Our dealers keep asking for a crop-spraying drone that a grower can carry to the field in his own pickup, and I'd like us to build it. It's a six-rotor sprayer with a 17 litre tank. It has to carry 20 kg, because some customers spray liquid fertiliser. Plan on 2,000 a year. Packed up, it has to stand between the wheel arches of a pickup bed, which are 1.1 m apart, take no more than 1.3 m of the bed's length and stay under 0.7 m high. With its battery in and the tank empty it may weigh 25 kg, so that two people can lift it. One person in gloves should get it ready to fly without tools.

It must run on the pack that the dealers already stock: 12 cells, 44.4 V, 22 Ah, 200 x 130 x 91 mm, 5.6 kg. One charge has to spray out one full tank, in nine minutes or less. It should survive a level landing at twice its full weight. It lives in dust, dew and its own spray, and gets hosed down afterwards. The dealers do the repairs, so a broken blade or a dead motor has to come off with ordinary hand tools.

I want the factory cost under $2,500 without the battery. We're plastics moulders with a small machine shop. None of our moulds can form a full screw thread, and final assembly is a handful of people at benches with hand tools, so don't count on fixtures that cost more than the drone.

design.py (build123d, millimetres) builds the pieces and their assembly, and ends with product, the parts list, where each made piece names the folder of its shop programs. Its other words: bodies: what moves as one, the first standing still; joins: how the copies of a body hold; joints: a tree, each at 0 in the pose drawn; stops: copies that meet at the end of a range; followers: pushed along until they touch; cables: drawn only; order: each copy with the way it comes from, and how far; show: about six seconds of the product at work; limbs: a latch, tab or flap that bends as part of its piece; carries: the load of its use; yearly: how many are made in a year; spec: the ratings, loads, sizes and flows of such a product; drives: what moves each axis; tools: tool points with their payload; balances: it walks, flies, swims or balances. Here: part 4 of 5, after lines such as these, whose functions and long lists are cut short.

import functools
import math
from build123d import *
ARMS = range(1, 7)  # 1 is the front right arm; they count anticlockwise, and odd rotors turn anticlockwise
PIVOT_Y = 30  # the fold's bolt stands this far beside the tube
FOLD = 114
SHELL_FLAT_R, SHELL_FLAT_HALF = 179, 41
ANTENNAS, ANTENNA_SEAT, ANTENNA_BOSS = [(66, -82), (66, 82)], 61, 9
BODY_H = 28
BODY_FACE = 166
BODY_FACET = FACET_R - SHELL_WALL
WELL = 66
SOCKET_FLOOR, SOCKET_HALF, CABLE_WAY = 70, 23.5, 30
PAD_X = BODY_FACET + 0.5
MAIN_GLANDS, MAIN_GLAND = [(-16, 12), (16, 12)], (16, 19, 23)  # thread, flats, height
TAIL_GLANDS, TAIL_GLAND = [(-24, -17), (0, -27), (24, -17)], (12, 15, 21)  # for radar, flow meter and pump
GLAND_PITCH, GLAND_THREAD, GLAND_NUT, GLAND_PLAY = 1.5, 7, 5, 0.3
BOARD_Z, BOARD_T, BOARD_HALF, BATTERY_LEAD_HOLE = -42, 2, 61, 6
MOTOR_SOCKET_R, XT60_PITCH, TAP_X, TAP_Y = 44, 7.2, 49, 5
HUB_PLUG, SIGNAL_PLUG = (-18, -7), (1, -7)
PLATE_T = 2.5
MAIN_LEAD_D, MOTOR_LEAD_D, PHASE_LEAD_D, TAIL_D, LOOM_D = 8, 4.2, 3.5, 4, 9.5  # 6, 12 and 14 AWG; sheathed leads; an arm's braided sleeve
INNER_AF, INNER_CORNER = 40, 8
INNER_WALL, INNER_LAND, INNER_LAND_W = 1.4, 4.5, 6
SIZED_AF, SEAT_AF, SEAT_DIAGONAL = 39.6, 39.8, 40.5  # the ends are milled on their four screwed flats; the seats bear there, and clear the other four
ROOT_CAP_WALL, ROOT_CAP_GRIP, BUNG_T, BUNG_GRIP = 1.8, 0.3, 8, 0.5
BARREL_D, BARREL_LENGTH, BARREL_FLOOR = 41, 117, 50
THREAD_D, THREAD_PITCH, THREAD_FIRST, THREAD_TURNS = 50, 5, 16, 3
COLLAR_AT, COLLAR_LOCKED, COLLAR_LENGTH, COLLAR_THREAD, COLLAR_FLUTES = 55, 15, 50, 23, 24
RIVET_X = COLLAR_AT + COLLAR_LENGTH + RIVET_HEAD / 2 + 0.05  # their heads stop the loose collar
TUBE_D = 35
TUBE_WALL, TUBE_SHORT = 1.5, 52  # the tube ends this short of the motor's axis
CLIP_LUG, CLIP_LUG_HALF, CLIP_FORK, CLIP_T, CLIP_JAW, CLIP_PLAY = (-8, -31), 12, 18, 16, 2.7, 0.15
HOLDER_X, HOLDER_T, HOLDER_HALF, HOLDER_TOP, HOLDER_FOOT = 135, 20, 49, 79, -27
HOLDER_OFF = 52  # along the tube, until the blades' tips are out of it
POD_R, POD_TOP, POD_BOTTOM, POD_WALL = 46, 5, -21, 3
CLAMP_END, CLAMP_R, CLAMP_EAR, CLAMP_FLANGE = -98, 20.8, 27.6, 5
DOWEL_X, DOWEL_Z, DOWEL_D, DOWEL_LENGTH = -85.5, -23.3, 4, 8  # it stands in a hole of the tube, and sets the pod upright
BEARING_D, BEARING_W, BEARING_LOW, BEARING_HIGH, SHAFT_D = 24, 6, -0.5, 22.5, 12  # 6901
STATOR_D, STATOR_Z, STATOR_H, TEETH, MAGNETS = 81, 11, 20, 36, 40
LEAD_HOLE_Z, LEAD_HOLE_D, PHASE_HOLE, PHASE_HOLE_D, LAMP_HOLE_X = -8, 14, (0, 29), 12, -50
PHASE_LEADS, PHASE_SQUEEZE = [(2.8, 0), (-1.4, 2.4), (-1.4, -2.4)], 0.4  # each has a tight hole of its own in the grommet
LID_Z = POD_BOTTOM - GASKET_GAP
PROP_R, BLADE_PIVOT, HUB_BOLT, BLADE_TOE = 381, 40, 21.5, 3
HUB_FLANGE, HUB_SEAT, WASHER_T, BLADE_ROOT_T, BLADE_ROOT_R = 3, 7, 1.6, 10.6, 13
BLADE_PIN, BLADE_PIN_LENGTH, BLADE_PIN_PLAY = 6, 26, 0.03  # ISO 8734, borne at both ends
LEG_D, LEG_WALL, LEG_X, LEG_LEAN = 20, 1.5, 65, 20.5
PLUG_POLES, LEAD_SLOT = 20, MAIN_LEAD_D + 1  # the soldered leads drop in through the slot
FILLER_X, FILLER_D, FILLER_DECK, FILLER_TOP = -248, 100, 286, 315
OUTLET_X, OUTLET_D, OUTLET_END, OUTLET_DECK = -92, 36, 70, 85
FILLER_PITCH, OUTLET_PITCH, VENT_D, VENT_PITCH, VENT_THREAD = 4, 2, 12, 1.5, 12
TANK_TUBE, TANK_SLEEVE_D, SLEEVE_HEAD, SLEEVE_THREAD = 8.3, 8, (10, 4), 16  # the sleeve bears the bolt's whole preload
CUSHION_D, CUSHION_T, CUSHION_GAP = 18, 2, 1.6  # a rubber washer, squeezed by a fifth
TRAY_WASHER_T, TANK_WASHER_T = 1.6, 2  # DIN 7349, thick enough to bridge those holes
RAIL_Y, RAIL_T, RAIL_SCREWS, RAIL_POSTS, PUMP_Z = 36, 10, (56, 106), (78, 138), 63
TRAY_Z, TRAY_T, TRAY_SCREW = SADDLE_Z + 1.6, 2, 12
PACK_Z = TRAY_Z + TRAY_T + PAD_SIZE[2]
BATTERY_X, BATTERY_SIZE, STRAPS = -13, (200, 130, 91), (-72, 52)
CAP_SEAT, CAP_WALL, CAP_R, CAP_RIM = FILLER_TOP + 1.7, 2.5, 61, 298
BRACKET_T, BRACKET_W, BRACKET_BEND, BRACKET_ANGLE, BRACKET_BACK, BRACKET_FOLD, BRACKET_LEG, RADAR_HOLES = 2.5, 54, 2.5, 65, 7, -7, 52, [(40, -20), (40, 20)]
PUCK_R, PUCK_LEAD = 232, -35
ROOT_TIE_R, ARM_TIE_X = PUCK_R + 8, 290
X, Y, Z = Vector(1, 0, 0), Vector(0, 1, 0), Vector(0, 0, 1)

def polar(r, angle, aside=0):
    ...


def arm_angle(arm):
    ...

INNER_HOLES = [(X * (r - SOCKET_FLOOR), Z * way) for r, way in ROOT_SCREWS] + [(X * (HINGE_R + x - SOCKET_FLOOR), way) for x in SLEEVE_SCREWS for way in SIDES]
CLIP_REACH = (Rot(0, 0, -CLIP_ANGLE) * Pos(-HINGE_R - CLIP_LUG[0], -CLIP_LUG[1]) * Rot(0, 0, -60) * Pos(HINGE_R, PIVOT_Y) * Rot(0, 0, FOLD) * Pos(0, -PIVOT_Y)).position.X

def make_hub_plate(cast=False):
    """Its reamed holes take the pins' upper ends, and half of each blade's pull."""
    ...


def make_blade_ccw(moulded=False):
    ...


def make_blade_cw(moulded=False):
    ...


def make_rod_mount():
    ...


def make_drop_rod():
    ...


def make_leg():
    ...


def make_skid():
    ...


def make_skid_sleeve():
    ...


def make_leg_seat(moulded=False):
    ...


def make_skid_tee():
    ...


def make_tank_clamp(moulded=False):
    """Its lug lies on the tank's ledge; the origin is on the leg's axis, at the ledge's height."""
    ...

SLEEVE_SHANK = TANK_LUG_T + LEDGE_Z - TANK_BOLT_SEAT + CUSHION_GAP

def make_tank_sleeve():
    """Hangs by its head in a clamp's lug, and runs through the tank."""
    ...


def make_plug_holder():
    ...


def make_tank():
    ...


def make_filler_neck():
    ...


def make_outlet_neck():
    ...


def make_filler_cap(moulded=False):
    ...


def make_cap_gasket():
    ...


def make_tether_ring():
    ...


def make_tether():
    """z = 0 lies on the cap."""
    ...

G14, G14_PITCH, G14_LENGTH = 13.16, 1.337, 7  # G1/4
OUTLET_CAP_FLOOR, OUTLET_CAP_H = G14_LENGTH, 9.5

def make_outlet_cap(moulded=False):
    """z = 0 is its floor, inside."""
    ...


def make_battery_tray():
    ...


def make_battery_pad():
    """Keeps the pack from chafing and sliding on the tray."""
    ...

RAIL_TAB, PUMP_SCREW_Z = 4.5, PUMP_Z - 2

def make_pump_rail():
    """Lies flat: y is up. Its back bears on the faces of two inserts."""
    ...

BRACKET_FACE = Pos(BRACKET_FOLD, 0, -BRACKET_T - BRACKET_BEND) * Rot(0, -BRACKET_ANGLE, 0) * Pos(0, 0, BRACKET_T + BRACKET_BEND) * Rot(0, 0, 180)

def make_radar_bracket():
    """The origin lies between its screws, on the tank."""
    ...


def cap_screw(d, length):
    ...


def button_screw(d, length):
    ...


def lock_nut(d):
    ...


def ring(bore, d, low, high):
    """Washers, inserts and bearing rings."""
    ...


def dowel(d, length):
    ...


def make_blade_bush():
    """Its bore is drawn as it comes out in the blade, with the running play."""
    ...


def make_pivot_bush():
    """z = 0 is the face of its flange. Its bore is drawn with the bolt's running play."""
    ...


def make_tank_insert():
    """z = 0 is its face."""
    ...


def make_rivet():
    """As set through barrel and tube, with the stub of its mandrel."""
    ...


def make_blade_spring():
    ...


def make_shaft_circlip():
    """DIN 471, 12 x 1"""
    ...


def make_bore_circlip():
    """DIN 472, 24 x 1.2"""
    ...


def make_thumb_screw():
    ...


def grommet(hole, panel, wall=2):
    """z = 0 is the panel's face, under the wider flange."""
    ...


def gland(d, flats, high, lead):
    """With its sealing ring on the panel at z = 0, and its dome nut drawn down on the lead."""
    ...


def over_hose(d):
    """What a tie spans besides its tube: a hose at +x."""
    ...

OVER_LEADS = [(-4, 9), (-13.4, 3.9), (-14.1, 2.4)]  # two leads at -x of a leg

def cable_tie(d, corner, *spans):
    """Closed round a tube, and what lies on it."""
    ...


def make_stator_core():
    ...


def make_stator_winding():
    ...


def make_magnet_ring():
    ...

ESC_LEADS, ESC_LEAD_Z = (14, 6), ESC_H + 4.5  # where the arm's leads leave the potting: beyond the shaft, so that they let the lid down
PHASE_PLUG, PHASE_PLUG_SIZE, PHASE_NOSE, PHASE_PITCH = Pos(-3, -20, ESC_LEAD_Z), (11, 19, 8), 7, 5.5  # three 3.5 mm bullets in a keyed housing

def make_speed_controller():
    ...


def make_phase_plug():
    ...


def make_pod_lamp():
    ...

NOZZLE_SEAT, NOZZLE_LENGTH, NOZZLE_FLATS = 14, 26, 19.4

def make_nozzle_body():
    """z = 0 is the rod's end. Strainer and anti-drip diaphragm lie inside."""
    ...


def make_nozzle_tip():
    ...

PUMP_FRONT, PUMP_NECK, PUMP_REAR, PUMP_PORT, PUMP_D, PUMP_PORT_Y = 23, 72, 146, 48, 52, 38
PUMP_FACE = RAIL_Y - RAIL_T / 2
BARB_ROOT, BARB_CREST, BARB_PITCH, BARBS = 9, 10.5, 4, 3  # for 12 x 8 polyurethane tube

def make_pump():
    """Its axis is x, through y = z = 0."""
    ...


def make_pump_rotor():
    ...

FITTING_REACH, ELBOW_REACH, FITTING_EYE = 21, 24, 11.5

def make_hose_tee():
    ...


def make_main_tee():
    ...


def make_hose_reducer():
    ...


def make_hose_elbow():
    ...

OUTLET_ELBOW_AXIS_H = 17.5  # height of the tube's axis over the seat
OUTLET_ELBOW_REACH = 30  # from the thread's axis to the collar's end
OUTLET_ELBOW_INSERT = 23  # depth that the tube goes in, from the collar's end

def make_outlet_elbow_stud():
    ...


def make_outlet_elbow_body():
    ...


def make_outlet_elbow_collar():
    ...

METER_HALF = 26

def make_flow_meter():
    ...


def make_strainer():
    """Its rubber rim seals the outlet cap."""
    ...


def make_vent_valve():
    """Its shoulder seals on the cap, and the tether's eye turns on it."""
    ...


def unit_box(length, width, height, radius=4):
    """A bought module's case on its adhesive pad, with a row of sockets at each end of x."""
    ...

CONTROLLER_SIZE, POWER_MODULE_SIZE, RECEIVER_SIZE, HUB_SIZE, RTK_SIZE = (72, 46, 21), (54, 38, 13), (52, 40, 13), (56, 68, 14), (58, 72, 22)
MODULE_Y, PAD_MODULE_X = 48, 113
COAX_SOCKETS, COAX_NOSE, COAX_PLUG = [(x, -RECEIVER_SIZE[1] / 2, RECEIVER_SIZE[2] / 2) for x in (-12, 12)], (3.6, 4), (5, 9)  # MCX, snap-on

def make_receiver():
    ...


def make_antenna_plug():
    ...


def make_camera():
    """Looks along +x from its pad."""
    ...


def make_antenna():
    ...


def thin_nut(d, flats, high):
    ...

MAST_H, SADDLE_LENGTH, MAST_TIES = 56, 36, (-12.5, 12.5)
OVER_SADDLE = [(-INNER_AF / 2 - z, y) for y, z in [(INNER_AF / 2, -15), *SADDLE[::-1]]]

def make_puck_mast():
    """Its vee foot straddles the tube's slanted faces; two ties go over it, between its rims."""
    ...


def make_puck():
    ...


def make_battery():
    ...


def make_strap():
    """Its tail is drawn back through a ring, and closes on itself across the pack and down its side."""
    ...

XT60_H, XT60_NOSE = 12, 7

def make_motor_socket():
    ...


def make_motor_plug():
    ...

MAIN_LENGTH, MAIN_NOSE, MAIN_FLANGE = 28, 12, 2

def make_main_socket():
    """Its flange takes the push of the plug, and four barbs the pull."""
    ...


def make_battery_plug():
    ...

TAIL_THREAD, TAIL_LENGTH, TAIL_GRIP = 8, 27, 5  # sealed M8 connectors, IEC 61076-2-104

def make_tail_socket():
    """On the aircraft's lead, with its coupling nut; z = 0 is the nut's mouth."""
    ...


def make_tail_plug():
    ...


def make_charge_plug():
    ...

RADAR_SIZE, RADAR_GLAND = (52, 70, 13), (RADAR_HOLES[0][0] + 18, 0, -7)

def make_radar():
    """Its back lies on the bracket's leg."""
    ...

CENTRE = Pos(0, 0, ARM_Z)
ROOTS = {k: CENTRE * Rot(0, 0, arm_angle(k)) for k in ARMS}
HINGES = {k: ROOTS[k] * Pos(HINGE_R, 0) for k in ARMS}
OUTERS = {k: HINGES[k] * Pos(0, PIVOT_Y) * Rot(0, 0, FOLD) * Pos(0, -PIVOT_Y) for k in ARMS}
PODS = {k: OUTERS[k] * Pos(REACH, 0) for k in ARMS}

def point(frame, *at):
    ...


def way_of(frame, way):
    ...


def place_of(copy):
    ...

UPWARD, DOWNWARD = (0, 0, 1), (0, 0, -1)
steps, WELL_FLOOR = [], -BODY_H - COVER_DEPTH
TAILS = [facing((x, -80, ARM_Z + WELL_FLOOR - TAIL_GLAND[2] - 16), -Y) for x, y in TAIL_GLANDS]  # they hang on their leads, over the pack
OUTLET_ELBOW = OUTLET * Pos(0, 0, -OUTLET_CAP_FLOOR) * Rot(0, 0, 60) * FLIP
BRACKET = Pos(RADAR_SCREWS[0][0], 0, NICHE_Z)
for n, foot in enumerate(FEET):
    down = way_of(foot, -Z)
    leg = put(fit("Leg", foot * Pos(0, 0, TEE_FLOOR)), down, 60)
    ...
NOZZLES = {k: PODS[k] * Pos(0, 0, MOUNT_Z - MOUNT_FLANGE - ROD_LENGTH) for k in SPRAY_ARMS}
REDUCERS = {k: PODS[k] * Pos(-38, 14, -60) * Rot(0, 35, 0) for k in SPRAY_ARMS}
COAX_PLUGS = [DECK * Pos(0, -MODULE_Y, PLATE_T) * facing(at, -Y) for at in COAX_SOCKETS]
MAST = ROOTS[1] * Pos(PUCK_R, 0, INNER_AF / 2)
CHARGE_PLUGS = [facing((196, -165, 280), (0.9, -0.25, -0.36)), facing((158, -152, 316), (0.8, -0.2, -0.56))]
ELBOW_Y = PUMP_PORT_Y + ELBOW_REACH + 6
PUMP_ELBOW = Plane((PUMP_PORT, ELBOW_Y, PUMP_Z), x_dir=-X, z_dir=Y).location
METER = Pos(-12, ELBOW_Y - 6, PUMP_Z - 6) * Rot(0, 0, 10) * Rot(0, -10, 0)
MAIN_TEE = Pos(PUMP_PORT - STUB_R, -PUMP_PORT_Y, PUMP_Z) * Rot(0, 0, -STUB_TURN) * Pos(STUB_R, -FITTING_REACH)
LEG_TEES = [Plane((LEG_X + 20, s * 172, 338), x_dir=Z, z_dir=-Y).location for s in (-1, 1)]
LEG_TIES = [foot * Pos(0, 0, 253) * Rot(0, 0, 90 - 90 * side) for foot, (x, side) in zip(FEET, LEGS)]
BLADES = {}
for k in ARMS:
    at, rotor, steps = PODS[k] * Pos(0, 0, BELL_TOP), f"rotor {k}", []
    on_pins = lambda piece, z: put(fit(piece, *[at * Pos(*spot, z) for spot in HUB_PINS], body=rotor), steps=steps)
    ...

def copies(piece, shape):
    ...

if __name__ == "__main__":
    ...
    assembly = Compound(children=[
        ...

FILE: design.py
        *copies("Hub plate", make_hub_plate()),  # Hub plate
        *copies("Blade CCW", make_blade_ccw()),  # Blade CCW
        *copies("Blade CW", make_blade_cw()),  # Blade CW
        *copies("Rod mount", make_rod_mount()),  # Rod mount
        *copies("Drop rod", make_drop_rod()),  # Drop rod
        *copies("Leg seat", make_leg_seat()),  # Leg seat
        *copies("Leg", make_leg()),  # Leg
        *copies("Skid", make_skid()),  # Skid
        *copies("Skid sleeve", make_skid_sleeve()),  # Skid sleeve
        *copies("Skid tee", make_skid_tee()),  # Skid tee
        *copies("Tank clamp", make_tank_clamp()),  # Tank clamp
        *copies("Tank sleeve", make_tank_sleeve()),  # Tank sleeve
        *copies("Plug holder", make_plug_holder()),  # Plug holder
        *copies("Tank", make_tank()),  # Tank
        *copies("Filler neck", make_filler_neck()),  # Filler neck
        *copies("Outlet neck", make_outlet_neck()),  # Outlet neck
        *copies("Filler cap", make_filler_cap()),  # Filler cap
        *copies("Cap gasket", make_cap_gasket()),  # Cap gasket
        *copies("Tether ring", make_tether_ring()),  # Tether ring
        *copies("Tether", make_tether()),  # Tether
        *copies("Outlet cap", make_outlet_cap()),  # Outlet cap
        *copies("Battery tray", make_battery_tray()),  # Battery tray
        *copies("Battery pad", make_battery_pad()),  # Battery pad
        *copies("Pump rail", make_pump_rail()),  # Pump rail
        *copies("Radar bracket", make_radar_bracket()),  # Radar bracket
        *copies("Stator core", make_stator_core()),  # Stator core
        *copies("Stator winding", make_stator_winding()),  # Stator winding
        *copies("Magnet ring", make_magnet_ring()),  # Magnet ring
        *copies("Bearing inner ring", ring(SHAFT_D, 15.8, 0, BEARING_W)),  # Bearing inner ring
        *copies("Bearing outer ring", ring(16.4, BEARING_D, 0, BEARING_W)),  # Bearing outer ring
        *copies("Bore circlip", make_bore_circlip()),  # Bore circlip
        *copies("Shaft circlip", make_shaft_circlip()),  # Shaft circlip
        *copies("Speed controller", make_speed_controller()),  # Speed controller
        *copies("Phase plug", make_phase_plug()),  # Phase plug
        *copies("Pod lamp", make_pod_lamp()),  # Pod lamp
        *copies("Blade pin", dowel(BLADE_PIN, BLADE_PIN_LENGTH)),  # Blade pin
        *copies("Blade bush", make_blade_bush()),  # Blade bush
        *copies("Pivot bush", make_pivot_bush()),  # Pivot bush
        *copies("Pod dowel", dowel(DOWEL_D, DOWEL_LENGTH)),  # Pod dowel
        *copies("Blade spring", make_blade_spring()),  # Blade spring
        *copies("Blade washer", ring(6.4, 18, 0, WASHER_T)),  # Blade washer
        *copies("Nozzle body", make_nozzle_body()),  # Nozzle body
        *copies("Nozzle tip", make_nozzle_tip()),  # Nozzle tip
        *copies("Pump", make_pump()),  # Pump
        *copies("Pump rotor", make_pump_rotor()),  # Pump rotor
        *copies("Hose elbow", make_hose_elbow()),  # Hose elbow
        *copies("Main tee", make_main_tee()),  # Main tee
        *copies("Outlet elbow stud", make_outlet_elbow_stud()),  # Outlet elbow stud
        *copies("Outlet elbow body", make_outlet_elbow_body()),  # Outlet elbow body
        *copies("Outlet elbow collar", make_outlet_elbow_collar()),  # Outlet elbow collar
        *copies("Hose tee", make_hose_tee()),  # Hose tee
        *copies("Hose reducer", make_hose_reducer()),  # Hose reducer
        *copies("Flow meter", make_flow_meter()),  # Flow meter
        *copies("Strainer", make_strainer()),  # Strainer
        *copies("Vent valve", make_vent_valve()),  # Vent valve
        *copies("Flight controller", unit_box(*CONTROLLER_SIZE)),  # Flight controller
        *copies("Power module", unit_box(*POWER_MODULE_SIZE)),  # Power module
        *copies("Receiver", make_receiver()),  # Receiver
        *copies("Bus hub", unit_box(*HUB_SIZE)),  # Bus hub
        *copies("Positioning receiver", unit_box(*RTK_SIZE)),  # Positioning receiver
        *copies("Camera", make_camera()),  # Camera
        *copies("Status lamp", make_camera()),  # Status lamp
        *copies("Antenna", make_antenna()),  # Antenna
        *copies("Antenna nut", thin_nut(6, 10, 3)),  # Antenna nut
        *copies("Antenna plug", make_antenna_plug()),  # Antenna plug
        *copies("Vent nut", thin_nut(VENT_D, 18, 6)),  # Vent nut
        *copies("Puck", make_puck()),  # Puck
        *copies("Puck mast", make_puck_mast()),  # Puck mast
        *copies("Radar", make_radar()),  # Radar
        *copies("Battery", make_battery()),  # Battery
        *copies("Strap", make_strap()),  # Strap
        *copies("Motor socket", make_motor_socket()),  # Motor socket
        *copies("Motor plug", make_motor_plug()),  # Motor plug
        *copies("Main socket", make_main_socket()),  # Main socket
        *copies("Battery plug", make_battery_plug()),  # Battery plug
        *copies("Charge plug", make_charge_plug()),  # Charge plug
        *copies("Radar socket", make_tail_socket()),  # Radar socket
        *copies("Radar plug", make_tail_plug()),  # Radar plug
        *copies("Meter socket", make_tail_socket()),  # Meter socket
        *copies("Meter plug", make_tail_plug()),  # Meter plug
        *copies("Pump socket", make_tail_socket()),  # Pump socket
        *copies("Pump plug", make_tail_plug()),  # Pump plug
        *copies("Main gland", gland(*MAIN_GLAND, MAIN_LEAD_D)),  # Main gland
        *copies("Main gland nut", thin_nut(MAIN_GLAND[0], 22, GLAND_NUT)),  # Main gland nut
        *copies("Tail gland", gland(*TAIL_GLAND, TAIL_D)),  # Tail gland
        *copies("Tail gland nut", thin_nut(TAIL_GLAND[0], 18, GLAND_NUT)),  # Tail gland nut
        *copies("Lead grommet", grommet(LEAD_HOLE_D, 4.5)),  # Lead grommet
        *copies("Leg tie", cable_tie(LEG_D, 0, over_hose(LEG_D))),  # Leg tie
        *copies("Lead tie", cable_tie(LEG_D, 0, over_hose(LEG_D), OVER_LEADS)),  # Lead tie
        *copies("Arm tie", cable_tie(TUBE_D, 0, over_hose(TUBE_D))),  # Arm tie
        *copies("Root tie", cable_tie(INNER_AF, INNER_CORNER, over_hose(INNER_AF))),  # Root tie
        *copies("Mast tie", cable_tie(INNER_AF, INNER_CORNER, OVER_SADDLE)),  # Mast tie
        *copies("Insert M3", ring(3, 4, -4, 0)),  # Insert M3
        *copies("Insert M4", ring(4, 5, -8, 0)),  # Insert M4
        *copies("Tank insert", make_tank_insert()),  # Tank insert
        *copies("Board screw", cap_screw(3, 6)),  # Board screw
        *copies("Cover screw", cap_screw(3, 8)),  # Cover screw
        *copies("Seat screw", cap_screw(4, 12)),  # Seat screw
        *copies("Tube screw", cap_screw(3, 8)),  # Tube screw
        *copies("Shell screw", button_screw(3, 6)),  # Shell screw
        *copies("Tether screw", cap_screw(3, 12)),  # Tether screw
        *copies("Bracket screw", button_screw(4, 10)),  # Bracket screw
        *copies("Tray screw", button_screw(4, TRAY_SCREW)),  # Tray screw
        *copies("Thumb screw", make_thumb_screw()),  # Thumb screw
        *copies("Rail screw", cap_screw(4, 12)),  # Rail screw
        *copies("Pump screw", cap_screw(4, 16)),  # Pump screw
        *copies("Radar screw", cap_screw(3, 8)),  # Radar screw
        *copies("Leg bolt", cap_screw(4, 35)),  # Leg bolt
        *copies("Clamp bolt", cap_screw(3, 16)),  # Clamp bolt
        *copies("Tee bolt", cap_screw(3, 35)),  # Tee bolt
        *copies("Tank bolt", button_screw(5, 16)),  # Tank bolt
        *copies("Pivot bolt", cap_screw(5, 70)),  # Pivot bolt
        *copies("Clip bolt", cap_screw(4, 45)),  # Clip bolt
        *copies("Rivet", make_rivet()),  # Rivet
        *copies("Lid screw", button_screw(3, 8)),  # Lid screw
        *copies("Clamp screw", cap_screw(3, 12)),  # Clamp screw
        *copies("Mount screw", cap_screw(3, 10)),  # Mount screw
        *copies("Nozzle bolt", cap_screw(3, 25)),  # Nozzle bolt
        *copies("Hub screw", cap_screw(3, 8)),  # Hub screw
        *copies("Hub bolt", cap_screw(5, 16)),  # Hub bolt
        *copies("Nut M3", lock_nut(3)),  # Nut M3
        *copies("Tether nut", lock_nut(3)),  # Tether nut
        *copies("Nut M4", lock_nut(4)),  # Nut M4
        *copies("Nut M5", lock_nut(5)),  # Nut M5
        *copies("Tank washer", ring(5.3, 15, 0, TANK_WASHER_T)),  # Tank washer
        *copies("Tank cushion", ring(TANK_SLEEVE_D + 0.4, CUSHION_D, 0, CUSHION_T)),  # Tank cushion
        *copies("Tray spacer", ring(4.3, 12, 0, 1.6)),  # Tray spacer
        *copies("Tray washer", ring(4.3, 12, 0, TRAY_WASHER_T)),  # Tray washer
        *copies("Rail washer", ring(4.3, 9, 0, 0.8)),  # Rail washer
    ])


NYLON = "PA6-GF30"
EXTRUDED, DIE_CAST, WROUGHT, SHEET = "aluminium 6063-T6", "aluminium A380", "aluminium 6061-T6", "aluminium 5052-H32"
EPDM, SOFT_IRON, SHAFT_STEEL = "rubber EPDM", "mild steel S235", "stainless steel 420"
MOTOR = "frameless outrunner motor 8120, 100 KV, 44.4 V, 2.5 N m"
OUTLET_UNIT = "push-in elbow G1/4, 12 mm tube, swivelling, 10 bar"
NOZZLE = "fan nozzle 110-015 with strainer and anti-drip valve"

PUMP_UNIT = "brushless diaphragm pump with motor and controller, 44.4 V 60 W, 5 L/min, pressure switch at 3.5 bar, barbs for 12 x 8 tube"


def made(folder, material, finish, **more):
    return {"folder": folder, "material": material, "finish": finish, **more}


def unit(name, material, finish, grams, **more):
    return {"bought": name, "material": material, "finish": finish, "grams": grams, **more}


def thread(male, d, pitch, start, end):
    return {"male": male, "d": d, "pitch": pitch, "from": list(start), "to": list(end)}


def tail_unit(half, kind):
    """Each of the three has its own count of pins, so that none fits another's socket."""
    return unit(f"overmoulded cable {half} M8, keyed, IP67, {kind}", "TPU", "black plastic", 6, threads=[thread(half == "plug", TAIL_THREAD, 1, (0, 0, 0), (0, 0, -TAIL_GRIP))])


# ---------------------------------------------------------------- wiring and plumbing

WORLD = Location()
RED, BLACK, WHITE, HOSE = "red silicone", "black silicone", "white plastic", "clear"
CABLES = []


def via(frame, at, way, body="frame"):
    return [body, point(frame, *at), way_of(frame, way)]


def run(frame, *stations, body="frame"):
    return [via(frame, station[:3], station[3:], body) for station in stations]


def cable(d, finish, *parts):
    CABLES.append({"d": d, "finish": finish, "through": [station for part in parts for station in part]})


# Supply rails
# 44.4 V, 120 A in hover, 6 x 60 = 360 A for seconds: battery (550 A), anti-spark plug (250 A, 450 A peak; the only isolator), 6 AWG leads, distribution board.
# That line has no fuse, which could stop the rotors in flight; the pack's protection board cuts a short.
# 44.4 V, 20 A in hover, 60 A peak: one XT60 and two 12 AWG leads to each speed controller (80 A); an MR60 plug and three 14 AWG phase leads to its stator (26 A, 52 A peak); 5 V to its lamp.
# 44.4 V, each on a fuse of its own: pump with its controller, 1.4 A on 4 A; power module, 0.4 A on 2 A; bus hub, 1 A on 2 A.
# 12 V, 3 A, from the bus hub: positioning receiver; through the board, radar and camera.
# 5 V, 3 A, from the power module: flight controller, receiver, puck, status lamp; through the board and a 0.1 A fuse, flow meter.
# Signals: the controller's outputs 1 to 6 to the speed controllers, 7 to the pump; flow meter, receiver, the puck's compass and the CAN bus to its inputs.
# The radar's CAN goes to the hub, the camera's video to the receiver, the puck's antenna by coax to the positioning receiver. No brakes, encoders or stop button.
# The board's small plugs: JST XH, 2 pins for each 44.4 V tap and 4 for the hub's 12 V and CAN; JST PH, 2 pins for the camera and 4 for the controller
BOARD_TOP, PORT_X, PORT_Z = BOARD_Z + BOARD_T, CONTROLLER_SIZE[0] / 2 - 3, BODY_H + PLATE_T + CONTROLLER_SIZE[2] / 2
LOOM_WAVES, LOOM_PITCH = (0, 9, -9, 9, 0), 65
POD_LEAD_Z, PHASE_LOOP, PHASE_LOOP_R = LID_Z + ESC_LEAD_Z, (8, 2), 22


def through_arm(k, y, z):
    """From the bung to the pod. The loom lies in waves, which take up the 55 that opening the fold gives back."""
    waves = lambda first: [(first + n * LOOM_PITCH, y + aside, z, 1, 0, 0) for n, aside in enumerate(LOOM_WAVES)]
    return (run(ROOTS[k], (SOCKET_FLOOR, y, z, 1, 0, 0), *waves(SOCKET_FLOOR + 2 * BUNG_T)) + run(HINGES[k], (-6, y, z, 1, 0, 0))
            + run(OUTERS[k], (6, y, z, 1, 0, 0), *waves(BARREL_FLOOR + 10), body=f"arm {k}") + run(PODS[k], (-TUBE_SHORT, y, LEAD_HOLE_Z + z, 1, 0, 0), body=f"arm {k}"))


for k in ARMS:
    arm = f"arm {k}"
    inside = lambda y, z, drop: run(PODS[k], (6 - POD_R, y, LEAD_HOLE_Z + z, 1, 0, 0), (-4, y + 12.5, POD_LEAD_Z + drop, 1, 0, 0), (ESC_LEADS[0], y + ESC_LEADS[1], POD_LEAD_Z + drop, 1, 0, 0), body=arm)
    to_terminal = lambda y, z: through_arm(k, y, z) + inside(y, z, z + 0.8)
    cable(LOOM_D, "black fabric", through_arm(k, 0, 0))  # the braided sleeve round the arm's three leads
    for s, finish in ((1, RED), (-1, BLACK)):
        cable(MOTOR_LEAD_D, finish, run(ROOTS[k], (MOTOR_SOCKET_R, s * XT60_PITCH / 2, BOARD_TOP + 2 * XT60_H, 0, 0, 1), (MOTOR_SOCKET_R + 16, s * 2.6, -0.8, 1, 0, 0)), to_terminal(s * MOTOR_LEAD_D / 2, -0.8))
    sx, y = math.copysign(1, math.cos(math.radians(arm_angle(k) + 1))), 9 * math.sin(math.radians(arm_angle(k)))
    if k in (3, 6):
        drop = run(CENTRE, (sx * 37, 3.4 * y, 14, -sx, math.copysign(1.2, y), -0.4))
    else:
        drop = []
    cable(1.8, WHITE, run(CENTRE, (sx * PORT_X, y, PORT_Z, sx, 0, 0), (sx * 45, 1.8 * y, BODY_H, 0, y / 30, -1)), drop, run(ROOTS[k], (WELL - 4, 0, 3, 1, 0, -0.1)), to_terminal(0, 2.4))
    for lead, s in zip(PHASE_LEADS, (0, 1, -1)):  # half a turn round the pod, which lets the lid down 45 before the plug is pulled
        x, y, _ = Vector(PHASE_HOLE) + Vector(lead)
        loop = [(*(Vector(PHASE_LOOP) + Vector(*polar(PHASE_LOOP_R + 3.7 * s, angle), POD_LEAD_Z)), *polar(1, angle - 90), 0) for angle in (45, -15)]
        cable(PHASE_LEAD_D, BLACK, run(PODS[k], (x, y, STATOR_Z - 3.5, 0, 0, -1), (x, y, 0, 0, 0, -1), *loop, body=arm),
              run(PODS[k] * Pos(0, 0, LID_Z) * PHASE_PLUG, (PHASE_PLUG_SIZE[0], -s * PHASE_PITCH, 0, -1, 0, 0), body=arm))
    cable(1.2, BLACK, run(PODS[k], (LAMP_HOLE_X, 0, -CLAMP_R, 0, 0, 1), (LAMP_HOLE_X + 6, 0, LEAD_HOLE_Z - 4.2, 1, 0, 0), body=arm), inside(0, -4.2, -3))

PACK_REAR, PACK_TOP = BATTERY_X + BATTERY_SIZE[0] / 2, PACK_Z + BATTERY_SIZE[2]
for (x, y), s, finish in zip(MAIN_GLANDS, (-1, 1), (BLACK, RED)):
    pole = s * PLUG_POLES / 2
    cable(MAIN_LEAD_D, finish, run(CENTRE, (x, y, BOARD_Z, 0, 0, -1), (x, y, WELL_FLOOR - MAIN_GLAND[2], 0, 0, -1)), run(WORLD, (x - 2, 42, 372, -0.1, 1, 0), (x - 6, 76, 371, 0, 1, -0.1)), run(MAIN_PLUG, (-MAIN_LENGTH, 0, pole, 1, 0, 0)))
    cable(MAIN_LEAD_D, finish, run(MAIN_PLUG, (MAIN_LENGTH, 0, pole, 1, 0, 0)), run(WORLD, (144, 76, 345 + pole, 0, -1, 0), (PACK_REAR, 36, PACK_TOP - 20 + pole, -1, 0, 0)))
for plug, z in zip(CHARGE_PLUGS, (PACK_TOP - 30, PACK_TOP - 12)):
    cable(5.5, RED, run(WORLD, (PACK_REAR - 10, -BATTERY_SIZE[1] / 2, z, 0.2, -1, 0)), run(plug, (0, 0, 0, 0, 0, 1)))


# Three sheathed leads leave the well, each gripped by its own gland, and end in sealed sockets; the units on the tank plug in there, and their leads are tied to the legs
TO_THE_UNITS = [
    run(WORLD, (-30, -138, 368, -0.3, -0.3, -1)) + run(LEG_TIES[0], (14, 0, 30, 0, 0, -1), (14, 0, 0, 0, 0, -1)) + run(WORLD, (-46, -192, 222, 0, -0.1, -1), (-72, -168, 158, -1, 0.5, -0.6), (-150, -110, 128, -1, 1, 0))
    + run(BRACKET * BRACKET_FACE, (*RADAR_GLAND, 0, 0, 1)),
    run(WORLD, (12, -138, 360, 0.3, -0.3, -1)) + run(LEG_TIES[1], (-12, -2.1, 0, 0, 0, -1)) + run(WORLD, (40, -183, 196, 0, 0.1, -1), (36, -158, 146, -0.1, 1, -1), (14, -90, 100, -0.4, 1, -0.4), (-18, -20, 83, -0.3, 1, -0.1), (-22, 40, 79, 0.2, 1, -0.1))
    + run(METER, (0, 0, 10, 0.2, 0.5, -1)),
    run(WORLD, (32, -134, 360, 0.2, -0.3, -1)) + run(LEG_TIES[1], (-12, 2.1, 0, 0, 0, -1)) + run(WORLD, (46, -181, 196, 0, 0.1, -1), (48, -159, 146, 0, 1, -1), (54, -90, 108, 0.3, 1, -0.4), (100, -50, 100, 1, 0.8, 0), (118, 0, PUMP_Z + PUMP_D / 2, 0, 0.2, -1)),
]
for hole, at, way in zip(TAIL_GLANDS, TAILS, TO_THE_UNITS):
    cable(TAIL_D, BLACK, run(CENTRE, (*hole, BOARD_Z, 0, 0, -1), (*hole, WELL_FLOOR - TAIL_GLAND[2], 0, 0, -1)), run(at, (0, 0, -TAIL_LENGTH, 0, 0, 1)))
    cable(TAIL_D, BLACK, run(at, (0, 0, TAIL_LENGTH, 0, 0, 1)), way)

MODULE_Z = BODY_H + PLATE_T + 6.5
for x, finish in ((-1.3, RED), (1.3, BLACK)):  # board to power module, and to bus hub
    cable(2.2, finish, run(CENTRE, (TAP_X + x, TAP_Y, BOARD_TOP, 0, 0, 1), (50 + x, 38, BODY_H, 0, 0.2, 1), (POWER_MODULE_SIZE[0] / 2 - 3, MODULE_Y - x, MODULE_Z, -1, 0, 0)))
    cable(2.2, finish, run(CENTRE, (TAP_X + x, -TAP_Y, BOARD_TOP, 0, 0, 1), (62 + x, -6 - x, 20, 0.2, 0, 1), (PAD_MODULE_X - HUB_SIZE[0] / 2 + 3, -8 - x, BODY_H + 7, 1, 0, 0)))
for y, half in ((MODULE_Y, POWER_MODULE_SIZE[0] / 2), (-MODULE_Y, RECEIVER_SIZE[0] / 2)):
    s = math.copysign(1, y)
    cable(2.4, "yellow plastic", run(CENTRE, (3 - half, y, MODULE_Z, -1, 0, 0), (-52, 0.62 * y, PORT_Z, 0, -s, 0), (-PORT_X, s * 12, PORT_Z + 2.5, 1, 0, 0)))
cable(2, WHITE, run(CENTRE, (3 - RECEIVER_SIZE[0] / 2, -MODULE_Y - 6, MODULE_Z, -1, 0, 0), (-58, -0.62 * MODULE_Y, PORT_Z, 0, 1, 0), (-PORT_X, -7, PORT_Z + 2.5, 1, 0, 0)))  # telemetry
cable(3, BLACK, run(CENTRE, (PORT_X, 0, PORT_Z + 2, 1, 0, 0), (PAD_MODULE_X - HUB_SIZE[0] / 2 + 3, 4, BODY_H + 7, 1, 0, 0)))  # CAN bus
cable(3, BLACK, run(CENTRE, (-PORT_X, 0, PORT_Z + 2, -1, 0, 0), (RTK_SIZE[0] / 2 - PAD_MODULE_X - 3, 0, BODY_H + 11, -1, 0, 0)))
cable(2.4, BLACK, run(CENTRE, (PAD_MODULE_X - HUB_SIZE[0] / 2 + 3, 14, BODY_H + 7, -1, 0, 0), (55, 60, BODY_H + 8, -0.4, 1, 0), (0, 96, BODY_H + 6, -1, 0, 0), (-60, 55, BODY_H + 8, -0.3, -1, 0), (RTK_SIZE[0] / 2 - PAD_MODULE_X - 3, 10, BODY_H + 11, -1, 0, 0)))  # 12 V
cable(3, BLACK, run(CENTRE, (PAD_MODULE_X - HUB_SIZE[0] / 2 + 3, -1.5, BODY_H + 7, -1, 0, 0), (57, -1.5, 20, -0.5, 0, -1), (14, -3, -6, -1, -0.1, -0.3), (*HUB_PLUG, BOARD_TOP, 0, 0, -1)))  # 12 V and CAN to the board
cable(1.8, WHITE, run(CENTRE, (PORT_X, 0, PORT_Z - 3, 1, 0, 0), (44, 0, 20, -0.2, 0, -1), (*SIGNAL_PLUG, BOARD_TOP, 0, 0, -1)))  # pump and meter signals


def from_the_rim(s, y, aside):
    """From the camera or the status lamp, under the canopy's seal and round the module behind it."""
    return run(CENTRE, (s * (PAD_X + 5), y, 9, 0, 0, 1), (s * (BODY_FACET - 2), y, BODY_H - 0.9, -s, 0, 0), (s * (BODY_FACET - 8), y, BODY_H - 0.9, -s, 0, 0), (s * 152, y - 8, BODY_H + 3, -s * 0.3, -1, 0),
               (s * 140, -aside, BODY_H + 2, -s, -0.3, 0), (s * 84, -aside, BODY_H + 3, -s, 0, 0))


cable(1.6, BLACK, from_the_rim(-1, 1, 42), run(CENTRE, (-58, -20, BODY_H - 3, 1, 0.8, -1), (-TAP_X, 0, BOARD_TOP, 0, 0, -1)))  # the camera's 12 V
cable(1.6, "yellow plastic", from_the_rim(-1, -1, 46), run(CENTRE, (3 - RECEIVER_SIZE[0] / 2, -MODULE_Y - 10, MODULE_Z, 1, 0, 0)))  # its video
cable(1.6, BLACK, from_the_rim(1, 0, 42), run(CENTRE, (58, -20, BODY_H + 7, -1, 0.4, 0), (PORT_X, -12, PORT_Z + 2.5, -1, 0, 0)))  # status lamp
# Each coax lies in a service loop on the body, and lets the canopy rise 250 before it is unplugged
COAX_Z = BODY_H + 4
COAX_LOOPS = [[(78, -96, COAX_Z + 2, 0.4, -1, -0.2), (30, -132, COAX_Z, -1, -0.2, 0), (-40, -130, COAX_Z, -1, 0.2, 0), (-80, -100, COAX_Z, 0, 1, 0), (-62, -86, COAX_Z, 1, -0.2, 0), (-30, -104, COAX_Z, 1, 0, 0)],
              [(72, 60, COAX_Z + 10, 0, -1, 0), (68, 0, COAX_Z + 18, 0, -1, 0), (54, -66, COAX_Z + 6, 0, -1, -0.2), (58, -102, COAX_Z + 1, -0.3, -1, 0), (10, -124, COAX_Z, -1, 0, 0), (-6, -110, COAX_Z + 2, 0, 1, 0)]]
for at, loop, plug in zip(ANTENNAS, COAX_LOOPS, COAX_PLUGS):
    cable(1.6, "dark grey plastic", run(CENTRE, (*at, ANTENNA_SEAT - ANTENNA_BOSS - 5, 0, 0, -1), *loop), run(plug, (0, 0, COAX_PLUG[1], 0, 0, -1)))
for s, end in ((1, run(ROOTS[1], (95, -10, BODY_H + 6, -1, 0.4, 0)) + run(CENTRE, (-PORT_X, 6, PORT_Z + 2.5, 1, 0, 0))),  # the puck's compass, and its coax
               (-1, run(CENTRE, (-74, 52, BODY_H + 14, 0.3, -1, 0), (RTK_SIZE[0] / 2 - PAD_MODULE_X - 3, 18, BODY_H + 11, -1, -0.2, 0)))):
    y = PUCK_LEAD + 1.5 * s
    cable(2.8, BLACK, run(MAST, (-18 - 1.5 * s, -12, MAST_H, 0, 0, -1), (-16 - 1.5 * s, -24, 6, 0, -0.2, -1)),
          run(ROOTS[1], (SHELL_FLAT_R + 10, y, 0, -1, 0, 0), (SHELL_FLAT_R - 1, y, 0, -1, 0, 0), (BODY_FACE + 5.5, y, 14, -0.1, 0, 1), (BODY_FACE - 2, y, BODY_H - 1.5, -1, 0, 0), (BODY_FACE - 6, y, BODY_H - 1.5, -1, 0, 0.1), (BODY_FACE - 22, y, BODY_H + 4, -1, 0, 0.2)), end)

# Liquid: sump, strainer, flow meter, pump, a tee to each side, a tee to each of its two arms, reducer, nozzle
# The pump's pressure switch stops it at 3.5 bar, which pushes on a hose with 30 N
HOSE_GRIP = BARBS * BARB_PITCH + 1
cable(12, HOSE, run(OUTLET_ELBOW, *[(x, 0, OUTLET_ELBOW_AXIS_H, 1, 0, 0) for x in (OUTLET_ELBOW_REACH - OUTLET_ELBOW_INSERT, OUTLET_ELBOW_REACH)]), run(METER, *[(x - METER_HALF, 0, 0, 1, 0, 0) for x in (0, HOSE_GRIP)]))
cable(12, HOSE, run(METER, *[(METER_HALF - x, 0, 0, 1, 0, 0) for x in (HOSE_GRIP, 0)]), run(PUMP_ELBOW, (ELBOW_REACH - 12, 0, 0, -1, 0, 0)))
cable(12, HOSE, run(PUMP_ELBOW, (0, 0, 12 - ELBOW_REACH, 0, 0, -1), (0, 0, PUMP_PORT_Y - HOSE_GRIP - ELBOW_Y, 0, 0, -1)))
cable(12, HOSE, run(WORLD, *[(PUMP_PORT, y - PUMP_PORT_Y, PUMP_Z, 0, -1, 0) for y in (HOSE_GRIP, 0)]), run(MAIN_TEE, (0, FITTING_REACH, 0, 0, -1, 0), (0, FITTING_REACH - 12, 0, 0, -1, 0)))
TO_THE_LEGS = {-1: run(WORLD, (74, -138, 102, 0.4, -0.6, 1)), 1: run(WORLD, (-12, -12, 72, 0, 1, 0.2), (4, 62, 84, 0.45, 1, 0.15), (52, 140, 116, 0.6, 0.8, 0.8))}
for s, tee, tie, side_arm, rear_arm in ((-1, LEG_TEES[0], LEG_TIES[1], 3, 4), (1, LEG_TEES[1], LEG_TIES[3], 6, 5)):
    cable(8, HOSE, run(MAIN_TEE, *[(-s * x, 0, 0, -s, 0, 0) for x in (FITTING_REACH - 12, FITTING_REACH)]), TO_THE_LEGS[s], run(WORLD, (90, s * 186, 200, 0, s * 0.1, 1)),
          run(tie, (14.1, 0, 0, 0, 0, 1)), run(tee, (-FITTING_REACH, 0, 0, 1, 0, 0), (12 - FITTING_REACH, 0, 0, 1, 0, 0)))
    starts = {side_arm: run(tee, (0, FITTING_REACH - 12, 0, 0, 1, 0), (0, FITTING_REACH + 14, 0, 0, 1, 0)) + run(WORLD, (4, s * 186, 395, -0.1, 0, 1)),
              rear_arm: run(tee, (FITTING_REACH - 12, 0, 0, 1, 0, 0), (FITTING_REACH, 0, 0, 1, 0, 0)) + run(WORLD, (130, s * 135, 415, 1, -s * 0.7, 0.6))}
    for k, start in starts.items():
        arm, half = f"arm {k}", FITTING_REACH - 4
        cable(8, HOSE, start, run(ROOTS[k], (ROOT_TIE_R, 0, -INNER_AF / 2 - 4.1, 1, 0, 0)), run(HINGES[k], (-66, 0, -33, 1, 0, -0.1), (-14, 4, -44, 1, 0.3, 0)),
              run(OUTERS[k], (30, 0, -44, 1, 0, 0), (RIVET_X, 0, -35, 1, 0, 0.1), (ARM_TIE_X - 40, 0, -TUBE_D / 2 - 4.3, 1, 0, 0), (ARM_TIE_X, 0, -TUBE_D / 2 - 4.1, 1, 0, 0), (ARM_TIE_X + 36, 2, -28, 1, 0.1, -0.2), body=arm),
              run(REDUCERS[k], (-half, 0, 0, 1, 0, 0), (12 - half, 0, 0, 1, 0, 0), body=arm))
        cable(6, HOSE, run(REDUCERS[k], (half - 12, 0, 0, 1, 0, 0), (half, 0, 0, 1, 0, 0), body=arm), run(NOZZLES[k], (0, 12, 100, 0, 0, -1), (0, 14, 14, 0, 0, -1), (0, 14, -2, 0, 0, -1), body=arm))

# The stretches between the hoses: through the tank, the pump and a nozzle
FLOWS = [
    {"of": "water", "bar": 0.03, "in": [FILLER_X, 0, FILLER_TOP - 5], "out": point(OUTLET_ELBOW, OUTLET_ELBOW_REACH - 2, 0, OUTLET_ELBOW_AXIS_H), "bore": 6},
    {"of": "water", "bar": 3.5, "in": [PUMP_PORT, PUMP_PORT_Y - 2, PUMP_Z], "out": [PUMP_PORT, 2 - PUMP_PORT_Y, PUMP_Z], "bore": 5},
    {"of": "water", "bar": 3.5, "in": point(NOZZLES[3], 0, 14, 8), "out": point(NOZZLES[3], 0, 0, -NOZZLE_LENGTH - 25), "bore": 1},
]

# ---------------------------------------------------------------- motion

COLLAR_HOME = 360 * (COLLAR_AT - COLLAR_LOCKED) / THREAD_PITCH
BLADE_OUT = 90 + BLADE_TOE
BLADE_RANGE = {(1, -1): (-5.5, 206), (1, 1): (-208, 5.5), (0, -1): (-5.5, 208), (0, 1): (-206, 5.5)}  # from the other blade to the hub's post
AJAR = -45  # an arm swung out this far lets the next one pass its pod
OPEN = {f"fold {k}": -FOLD for k in ARMS}
READY = {**OPEN, **{name.format(k): value for k in ARMS for name, value in (("collar {}", COLLAR_HOME), ("holder {}.slide", HOLDER_OFF), ("holder {}.turn", 180))}}
JAW_ROOT = -7  # a jaw swings about a point a third of the way from its neck to its lip
JOINTS, STOPS, JAWS, FOLLOWERS = [], [], [], []
for k in ARMS:
    before, after = (k - 2) % 6 + 1, k % 6 + 1
    JOINTS += [
        {"name": f"fold {k}", "type": "hinge", "on": "frame", "moves": f"arm {k}", "at": point(HINGES[k], 0, PIVOT_Y, 0), "axis": UPWARD, "range": [-FOLD, 0],
         "after": {f"fold {before}": AJAR}, "holds_by": [f"Arm clip-{after}", f"Outer tube-{k}"]},
        {"name": f"collar {k}", "type": "screw", "pitch": THREAD_PITCH, "on": f"arm {k}", "moves": f"collar {k}", "at": point(OUTERS[k], COLLAR_AT, 0, 0), "axis": way_of(OUTERS[k], -X), "range": [0, COLLAR_HOME], "after": OPEN},
        {"name": f"holder {k}", "type": "turn-slide", "on": f"arm {k}", "moves": f"holder {k}", "at": point(OUTERS[k], HOLDER_X, 0, 0), "axis": way_of(OUTERS[k], -X), "range": [0, HOLDER_OFF], "comes_out": True,
         "after": {**OPEN, f"collar {k}": COLLAR_HOME, f"holder {k}.slide": HOLDER_OFF}},
        {"name": f"rotor {k}", "type": "hinge", "on": f"arm {k}", "moves": f"rotor {k}", "at": point(PODS[k], 0, 0, STATOR_Z), "axis": UPWARD if k % 2 else DOWNWARD, "after": READY},
    ]
    STOPS += [{"joint": f"fold {k}", "at": -FOLD, "between": [f"Outer hinge-{k}", f"Inner hinge-{k}"]}, {"joint": f"fold {k}", "at": 0, "between": [f"Outer tube-{k}", f"Arm clip-{after}"]},
              {"joint": f"collar {k}", "at": COLLAR_HOME, "between": [f"Collar-{k}", f"Inner hinge-{k}"]}]
    clip = place_of(f"Arm clip-{after}") * Pos(CLIP_REACH, 0)
    for name, s in ((f"upper jaw {after}", 1), (f"lower jaw {after}", -1)):
        JAWS.append({"name": name, "of": f"Arm clip-{after}", "box": [[CLIP_REACH + JAW_ROOT, min(0, s * 25), -CLIP_T], [CLIP_REACH + 20, max(0, s * 25), CLIP_T]],
                     "at": point(clip, JAW_ROOT, s * 17.5, 0), "axis": way_of(clip, Z * s), "range": [0, 6.2]})
        FOLLOWERS.append({"joint": name, "between": [name, f"Outer tube-{k}"], "toward": -1})
for name, (k, s, copy) in BLADES.items():
    JOINTS.append({"name": name, "type": "hinge", "on": f"rotor {k}", "moves": name, "at": point(place_of(copy), 0, 0, 0), "axis": UPWARD, "range": BLADE_RANGE[k % 2, s],
                   "after": READY, "holds_by": [f"Blade washer-{4 * k - (s < 0)}", copy]})
JOINTS.append({"name": "outlet elbow", "type": "hinge", "on": "frame", "moves": "outlet elbow", "at": point(OUTLET_ELBOW, 0, 0, 0), "axis": UPWARD, "holds_by": "hand"})  # it turns all round only with its hose off
JOINTS.append({"name": "pump", "type": "hinge", "on": "frame", "moves": "pump rotor", "at": [PUMP_NECK, 0, PUMP_Z], "axis": [1, 0, 0]})


def every(joint, value):
    return {joint.format(k): value for k in ARMS}


product = {
    "name": "Agricultural spray hexacopter",
    "yearly": 2000,
    "pieces": {
        "Body": made("body", NYLON, "black plastic"),
        "Canopy": made("canopy", "ABS", "#3d94e6 paint"),
        "Canopy seal": made("canopy_seal", "foam", "#2b2b2b foam"),
        "Lower shell": made("lower_shell", "ABS", "#3d94e6 paint"),
        "Well cover": made("well_cover", NYLON, "black plastic"),
        "Well seal": made("well_seal", "foam", "#2b2b2b foam"),
        "Distribution board": made("distribution_board", "FR4", "black plastic"),
        "Electronics plate": made("electronics_plate", SHEET, "#1d1d1f anodised"),
        "Inner tube": made("inner_tube", EXTRUDED, "#1d1d1f anodised", threads=[thread(False, 3, 0.5, at + way * (SIZED_AF / 2), at + way * (INNER_AF / 2 - INNER_LAND)) for at, way in INNER_HOLES]),
        "Bung": made("bung", "foam", "#2b2b2b foam"),
        "Root cap": made("root_cap", EPDM, "black rubber"),
        "Inner hinge": made("inner_hinge", NYLON, "black plastic"),
        "Outer hinge": made("outer_hinge", NYLON, "black plastic"),
        "Collar": made("collar", NYLON, "black plastic"),
        "Arm clip": made("arm_clip", NYLON, "black plastic"),
        "Blade holder": made("blade_holder", "foam", "#2b2b2b foam"),
        "Pod base": made("pod_base", DIE_CAST, "black paint"),
        "Clamp cap": made("clamp_cap", DIE_CAST, "black paint"),
        "Pod lid": made("pod_lid", DIE_CAST, "black paint"),
        "Pod gasket": made("pod_gasket", EPDM, "black rubber"),
        "Phase grommet": made("phase_grommet", EPDM, "black rubber"),
        "Bell": made("bell", WROUGHT, "#1d1d1f anodised"),
        "Flux ring": made("flux_ring", SOFT_IRON, "black paint"),
        "Motor shaft": made("motor_shaft", SHAFT_STEEL, "stainless steel"),
        "Bearing spacer": made("bearing_spacer", WROUGHT, "aluminium"),
        "Circlip spacer": made("circlip_spacer", WROUGHT, "aluminium"),
        "Hub": made("hub", DIE_CAST, "black paint"),
        "Hub plate": made("hub_plate", DIE_CAST, "black paint"),
        "Blade CCW": made("blade_ccw", NYLON, "#4a4c4c plastic"),
        "Blade CW": made("blade_cw", NYLON, "#4a4c4c plastic"),
        "Rod mount": made("rod_mount", NYLON, "black plastic"),
        "Leg seat": made("leg_seat", NYLON, "black plastic"),
        "Leg": made("leg", WROUGHT, "#1d1d1f anodised"),
        "Skid": made("skid", WROUGHT, "#1d1d1f anodised"),
        "Skid sleeve": made("skid_sleeve", "foam", "#2b2b2b foam"),
        "Skid tee": made("skid_tee", NYLON, "black plastic"),
        "Tank clamp": made("tank_clamp", NYLON, "black plastic"),
        "Tank sleeve": made("tank_sleeve", WROUGHT, "#1d1d1f anodised", threads=[thread(False, 5, 0.8, (0, 0, -SLEEVE_SHANK), (0, 0, SLEEVE_THREAD - SLEEVE_SHANK))]),
        "Plug holder": made("plug_holder", NYLON, "black plastic"),
        "Tank": made("tank", "HDPE", "#f1f0e8 plastic"),
        "Filler neck": made("filler_neck", "HDPE", "#f1f0e8 plastic", threads=[thread(True, FILLER_D, FILLER_PITCH, (0, 0, -1), (0, 0, -19))]),
        "Outlet neck": made("outlet_neck", "HDPE", "#f1f0e8 plastic", threads=[thread(True, OUTLET_D, OUTLET_PITCH, (0, 0, -1), (0, 0, -8))]),
        "Filler cap": made("filler_cap", "PP", "black plastic", threads=[thread(False, FILLER_D, FILLER_PITCH, (0, 0, CAP_RIM), (0, 0, CAP_SEAT))]),
        "Cap gasket": made("cap_gasket", EPDM, "black rubber"),
        "Tether ring": made("tether_ring", "PP", "black plastic"),
        "Tether": made("tether", EPDM, "black rubber"),
        "Outlet cap": made("outlet_cap", "PP", "#e8e6d8 plastic", threads=[thread(False, OUTLET_D, OUTLET_PITCH, (0, 0, 0), (0, 0, OUTLET_CAP_H)), thread(False, G14, G14_PITCH, (0, 0, -OUTLET_CAP_FLOOR), (0, 0, 0))]),
        "Battery tray": made("battery_tray", SHEET, "#1d1d1f anodised"),
        "Battery pad": made("battery_pad", EPDM, "black rubber"),
        "Pump rail": made("pump_rail", NYLON, "black plastic"),
        "Radar bracket": made("radar_bracket", SHEET, "#1d1d1f anodised"),
        "Outer tube": unit("roll-wrapped carbon fibre tube 35 x 32 x 335, as cut and drilled by its maker", "carbon fibre", "black plastic", 82),
        "Drop rod": unit("roll-wrapped carbon fibre tube 14 x 11 x 184, as cut and drilled by its maker", "carbon fibre", "black plastic", 17),
        "Stator core": unit(MOTOR, "electrical steel", "dark grey steel", 270),
        "Stator winding": unit(MOTOR, "copper", "copper", 120),
        "Magnet ring": unit(MOTOR, "NdFeB", "nickel", 75),
        "Bearing inner ring": {"bought": "BEARING 6901", "finish": "steel"},
        "Bearing outer ring": {"bought": "BEARING 6901", "finish": "steel"},
        "Bore circlip": unit("bore circlip DIN 472 24 x 1.2, groove 25.2 x 1.3", "spring steel", "blackened spring steel", 1.4),
        "Shaft circlip": unit("shaft circlip DIN 471 12 x 1, groove 11.5 x 1.1", "spring steel", "blackened spring steel", 0.5),
        "Speed controller": unit("potted sensorless speed controller 12S 80 A on an aluminium heat plate, leads potted in, MR60 motor socket, 1100 to 1940 us", "epoxy", "dark green plastic", 70),
        "Phase plug": unit("MR60 cable plug, three poles, keyed, 60 A", "PA6", "yellow plastic", 5),
        "Pod lamp": unit("LED navigation lamp 5 V 1 W", "PC", "#e9e4c8 plastic", 4),
        "Blade pin": unit("hardened dowel pin 6 m6 x 26, steel, ISO 8734", "hardened steel, 60 HRC", "ground steel", 5.77),
        "Blade bush": unit("PTFE-lined steel plain bearing, 8 across and 10 long, for a 6 m6 pin", "steel, bronze and PTFE", "tin", 1.7),
        "Pivot bush": unit("flanged brass bush 5 x 7 x 9, flange 10 x 1", "brass", "brass", 1.7),
        "Pod dowel": {"bought": "ISO2338 4x8", "finish": "stainless steel"},
        "Blade spring": {"bought": "ORING 13x2", "finish": "black rubber"},
        "Blade washer": unit("plastic washer M6, 6.4 x 18 x 1.6, wide, nylon", "PA6", "black plastic", 0.4),
        "Nozzle body": unit(NOZZLE, "PP", "black plastic", 22),
        "Nozzle tip": unit(NOZZLE, "acetal", "#2fd18c plastic", 6),
        "Pump": unit(PUMP_UNIT, "PA6", "black plastic", 290, threads=[thread(False, 4, 0.7, (x, s * PUMP_FACE, PUMP_SCREW_Z - PUMP_Z), (x, s * (PUMP_FACE - 8), PUMP_SCREW_Z - PUMP_Z)) for x in RAIL_POSTS for s in (-1, 1)]),
        "Pump rotor": unit(PUMP_UNIT, "steel", "steel", 98),
        "Hose elbow": unit("push-in union elbow, 12 mm tube", "PBT", "black plastic", 16),
        "Main tee": unit("push-in reducing tee, 12 to 8 mm tube", "PBT", "black plastic", 15),
        "Outlet elbow stud": unit(OUTLET_UNIT, "brass", "nickel", 12.6, threads=[thread(True, G14, G14_PITCH, (0, 0, 0), (0, 0, -G14_LENGTH))]),
        "Outlet elbow body": unit(OUTLET_UNIT, "pbt", "black plastic", 13.2),
        "Outlet elbow collar": unit(OUTLET_UNIT, "pom", "blue plastic", 0.82),
        "Hose tee": unit("push-in tee, 8 mm tube", "PBT", "black plastic", 12),
        "Hose reducer": unit("push-in reducer, 8 to 6 mm tube", "PBT", "black plastic", 7),
        "Flow meter": unit("Hall flow meter 0.2 to 6 L/min, 5 V, barbs for 12 x 8 tube", "acetal", "black plastic", 30),
        "Strainer": unit("mesh strainer with sealing rim, 36 mm", "rubber EPDM", "black rubber", 5),
        "Vent valve": unit("tank breather valve M12 x 1.5, with O-ring", "PP", "black plastic", 5, threads=[thread(True, VENT_D, VENT_PITCH, (0, 0, 0), (0, 0, -VENT_THREAD))]),
        "Flight controller": unit("flight controller 5 V, with damped gyroscopes and accelerometers, and barometer", "aluminium", "#1d1d1f anodised", 87),
        "Power module": unit("power module 12S to 5 V 3 A", "aluminium", "#1d1d1f anodised", 41),
        "Receiver": unit("2.4 GHz receiver for control, with telemetry and video link, 5 V", "ABS", "dark grey plastic", 17),
        "Bus hub": unit("CAN hub with 12 V 3 A converter", "aluminium", "#1d1d1f anodised", 45),
        "Positioning receiver": unit("RTK positioning receiver 12 V", "aluminium", "#1d1d1f anodised", 90),
        "Camera": unit("pilot camera 12 V", "ABS", "black plastic", 20),
        "Status lamp": unit("LED status lamp 5 V", "PC", "#e9e4c8 plastic", 8),
        "Antenna": unit("2.4 GHz whip antenna, bulkhead M6, with 310 of coax", "TPE", "black plastic", 9, threads=[thread(True, 6, 0.75, (0, 0, 0), (0, 0, -ANTENNA_BOSS - 5))]),
        "Antenna nut": {"bought": "ISO4035 M6x0.75", "finish": "brass"},
        "Antenna plug": unit("MCX coaxial cable plug, straight, 50 ohm", "brass", "brass", 1),
        "Vent nut": {"bought": "ISO4035 M12x1.5", "finish": "stainless steel"},
        "Puck": unit("RTK satellite antenna with compass 5 V", "ASA", "white plastic", 45),
        "Puck mast": unit("antenna mast with a vee foot for tubes, adhesive pad and seats for two ties", "aluminium", "#1d1d1f anodised", 22),
        "Radar": unit("24 GHz obstacle radar 12 V, CAN", "PC", "#333535 plastic", 90, threads=[thread(False, 3, 0.5, (*at, 0), (*at, 7)) for at in RADAR_HOLES]),

        "Battery": unit("lithium polymer battery 12S 44.4 V 22 Ah 25C, with protection board and thermistor", "PVC", "#2f86d6 plastic", 5600),
        "Strap": unit("hook-and-loop battery strap 25 x 700, with ring", "fabric", "black fabric", 18),
        "Motor socket": unit("XT60 board socket 60 A", "PA6", "yellow plastic", 4),
        "Motor plug": unit("XT60 cable plug 60 A", "PA6", "yellow plastic", 4),
        "Main socket": unit("anti-spark connector 250 A, 450 A peak, for 6 AWG, aircraft side, snap-in", "PA6", "black plastic", 38),
        "Battery plug": unit("anti-spark connector 250 A, 450 A peak, for 6 AWG, battery side", "PA6", "yellow plastic", 38),
        "Charge plug": unit("AS150 bullet plug 7 mm, sheathed", "PA6", "#e8383c plastic", 9),
        "Radar socket": tail_unit("socket", "5 pins, 30 V, 3 A"),
        "Radar plug": tail_unit("plug", "5 pins, 30 V, 3 A"),
        "Meter socket": tail_unit("socket", "4 pins, 30 V, 3 A"),
        "Meter plug": tail_unit("plug", "4 pins, 30 V, 3 A"),
        "Pump socket": tail_unit("socket", "3 pins, 60 V, 4 A"),
        "Pump plug": tail_unit("plug", "3 pins, 60 V, 4 A"),
        "Main gland": unit("nylon dome cable gland with sealing ring, M16 x 1.5 x 7, closed on an 8 mm lead, IP68", "PA6", "black plastic", 6.5, threads=[thread(True, MAIN_GLAND[0], GLAND_PITCH, (0, 0, 0), (0, 0, -GLAND_THREAD))]),
        "Main gland nut": unit("locknut M16 x 1.5, nylon, 22 across flats", "PA6", "black plastic", 1.3, threads=[thread(False, MAIN_GLAND[0], GLAND_PITCH, (0, 0, 0), (0, 0, GLAND_NUT))]),
        "Tail gland": unit("nylon dome cable gland with sealing ring, M12 x 1.5 x 7, closed on a 4 mm lead, IP68", "PA6", "black plastic", 3.9, threads=[thread(True, TAIL_GLAND[0], GLAND_PITCH, (0, 0, 0), (0, 0, -GLAND_THREAD))]),
        "Tail gland nut": unit("locknut M12 x 1.5, nylon, 18 across flats", "PA6", "black plastic", 1, threads=[thread(False, TAIL_GLAND[0], GLAND_PITCH, (0, 0, 0), (0, 0, GLAND_NUT))]),
        "Lead grommet": unit("rubber grommet for a 14 mm hole, 14 x 10, 4.5 mm panel", "rubber", "black rubber", 1.4, flexible=True),
        "Leg tie": unit("cable tie 3.6 x 200, nylon, 180 N", "pa66", "white plastic", 1, flexible=True),
        "Lead tie": unit("cable tie 3.6 x 200, nylon, 180 N", "pa66", "white plastic", 1, flexible=True),
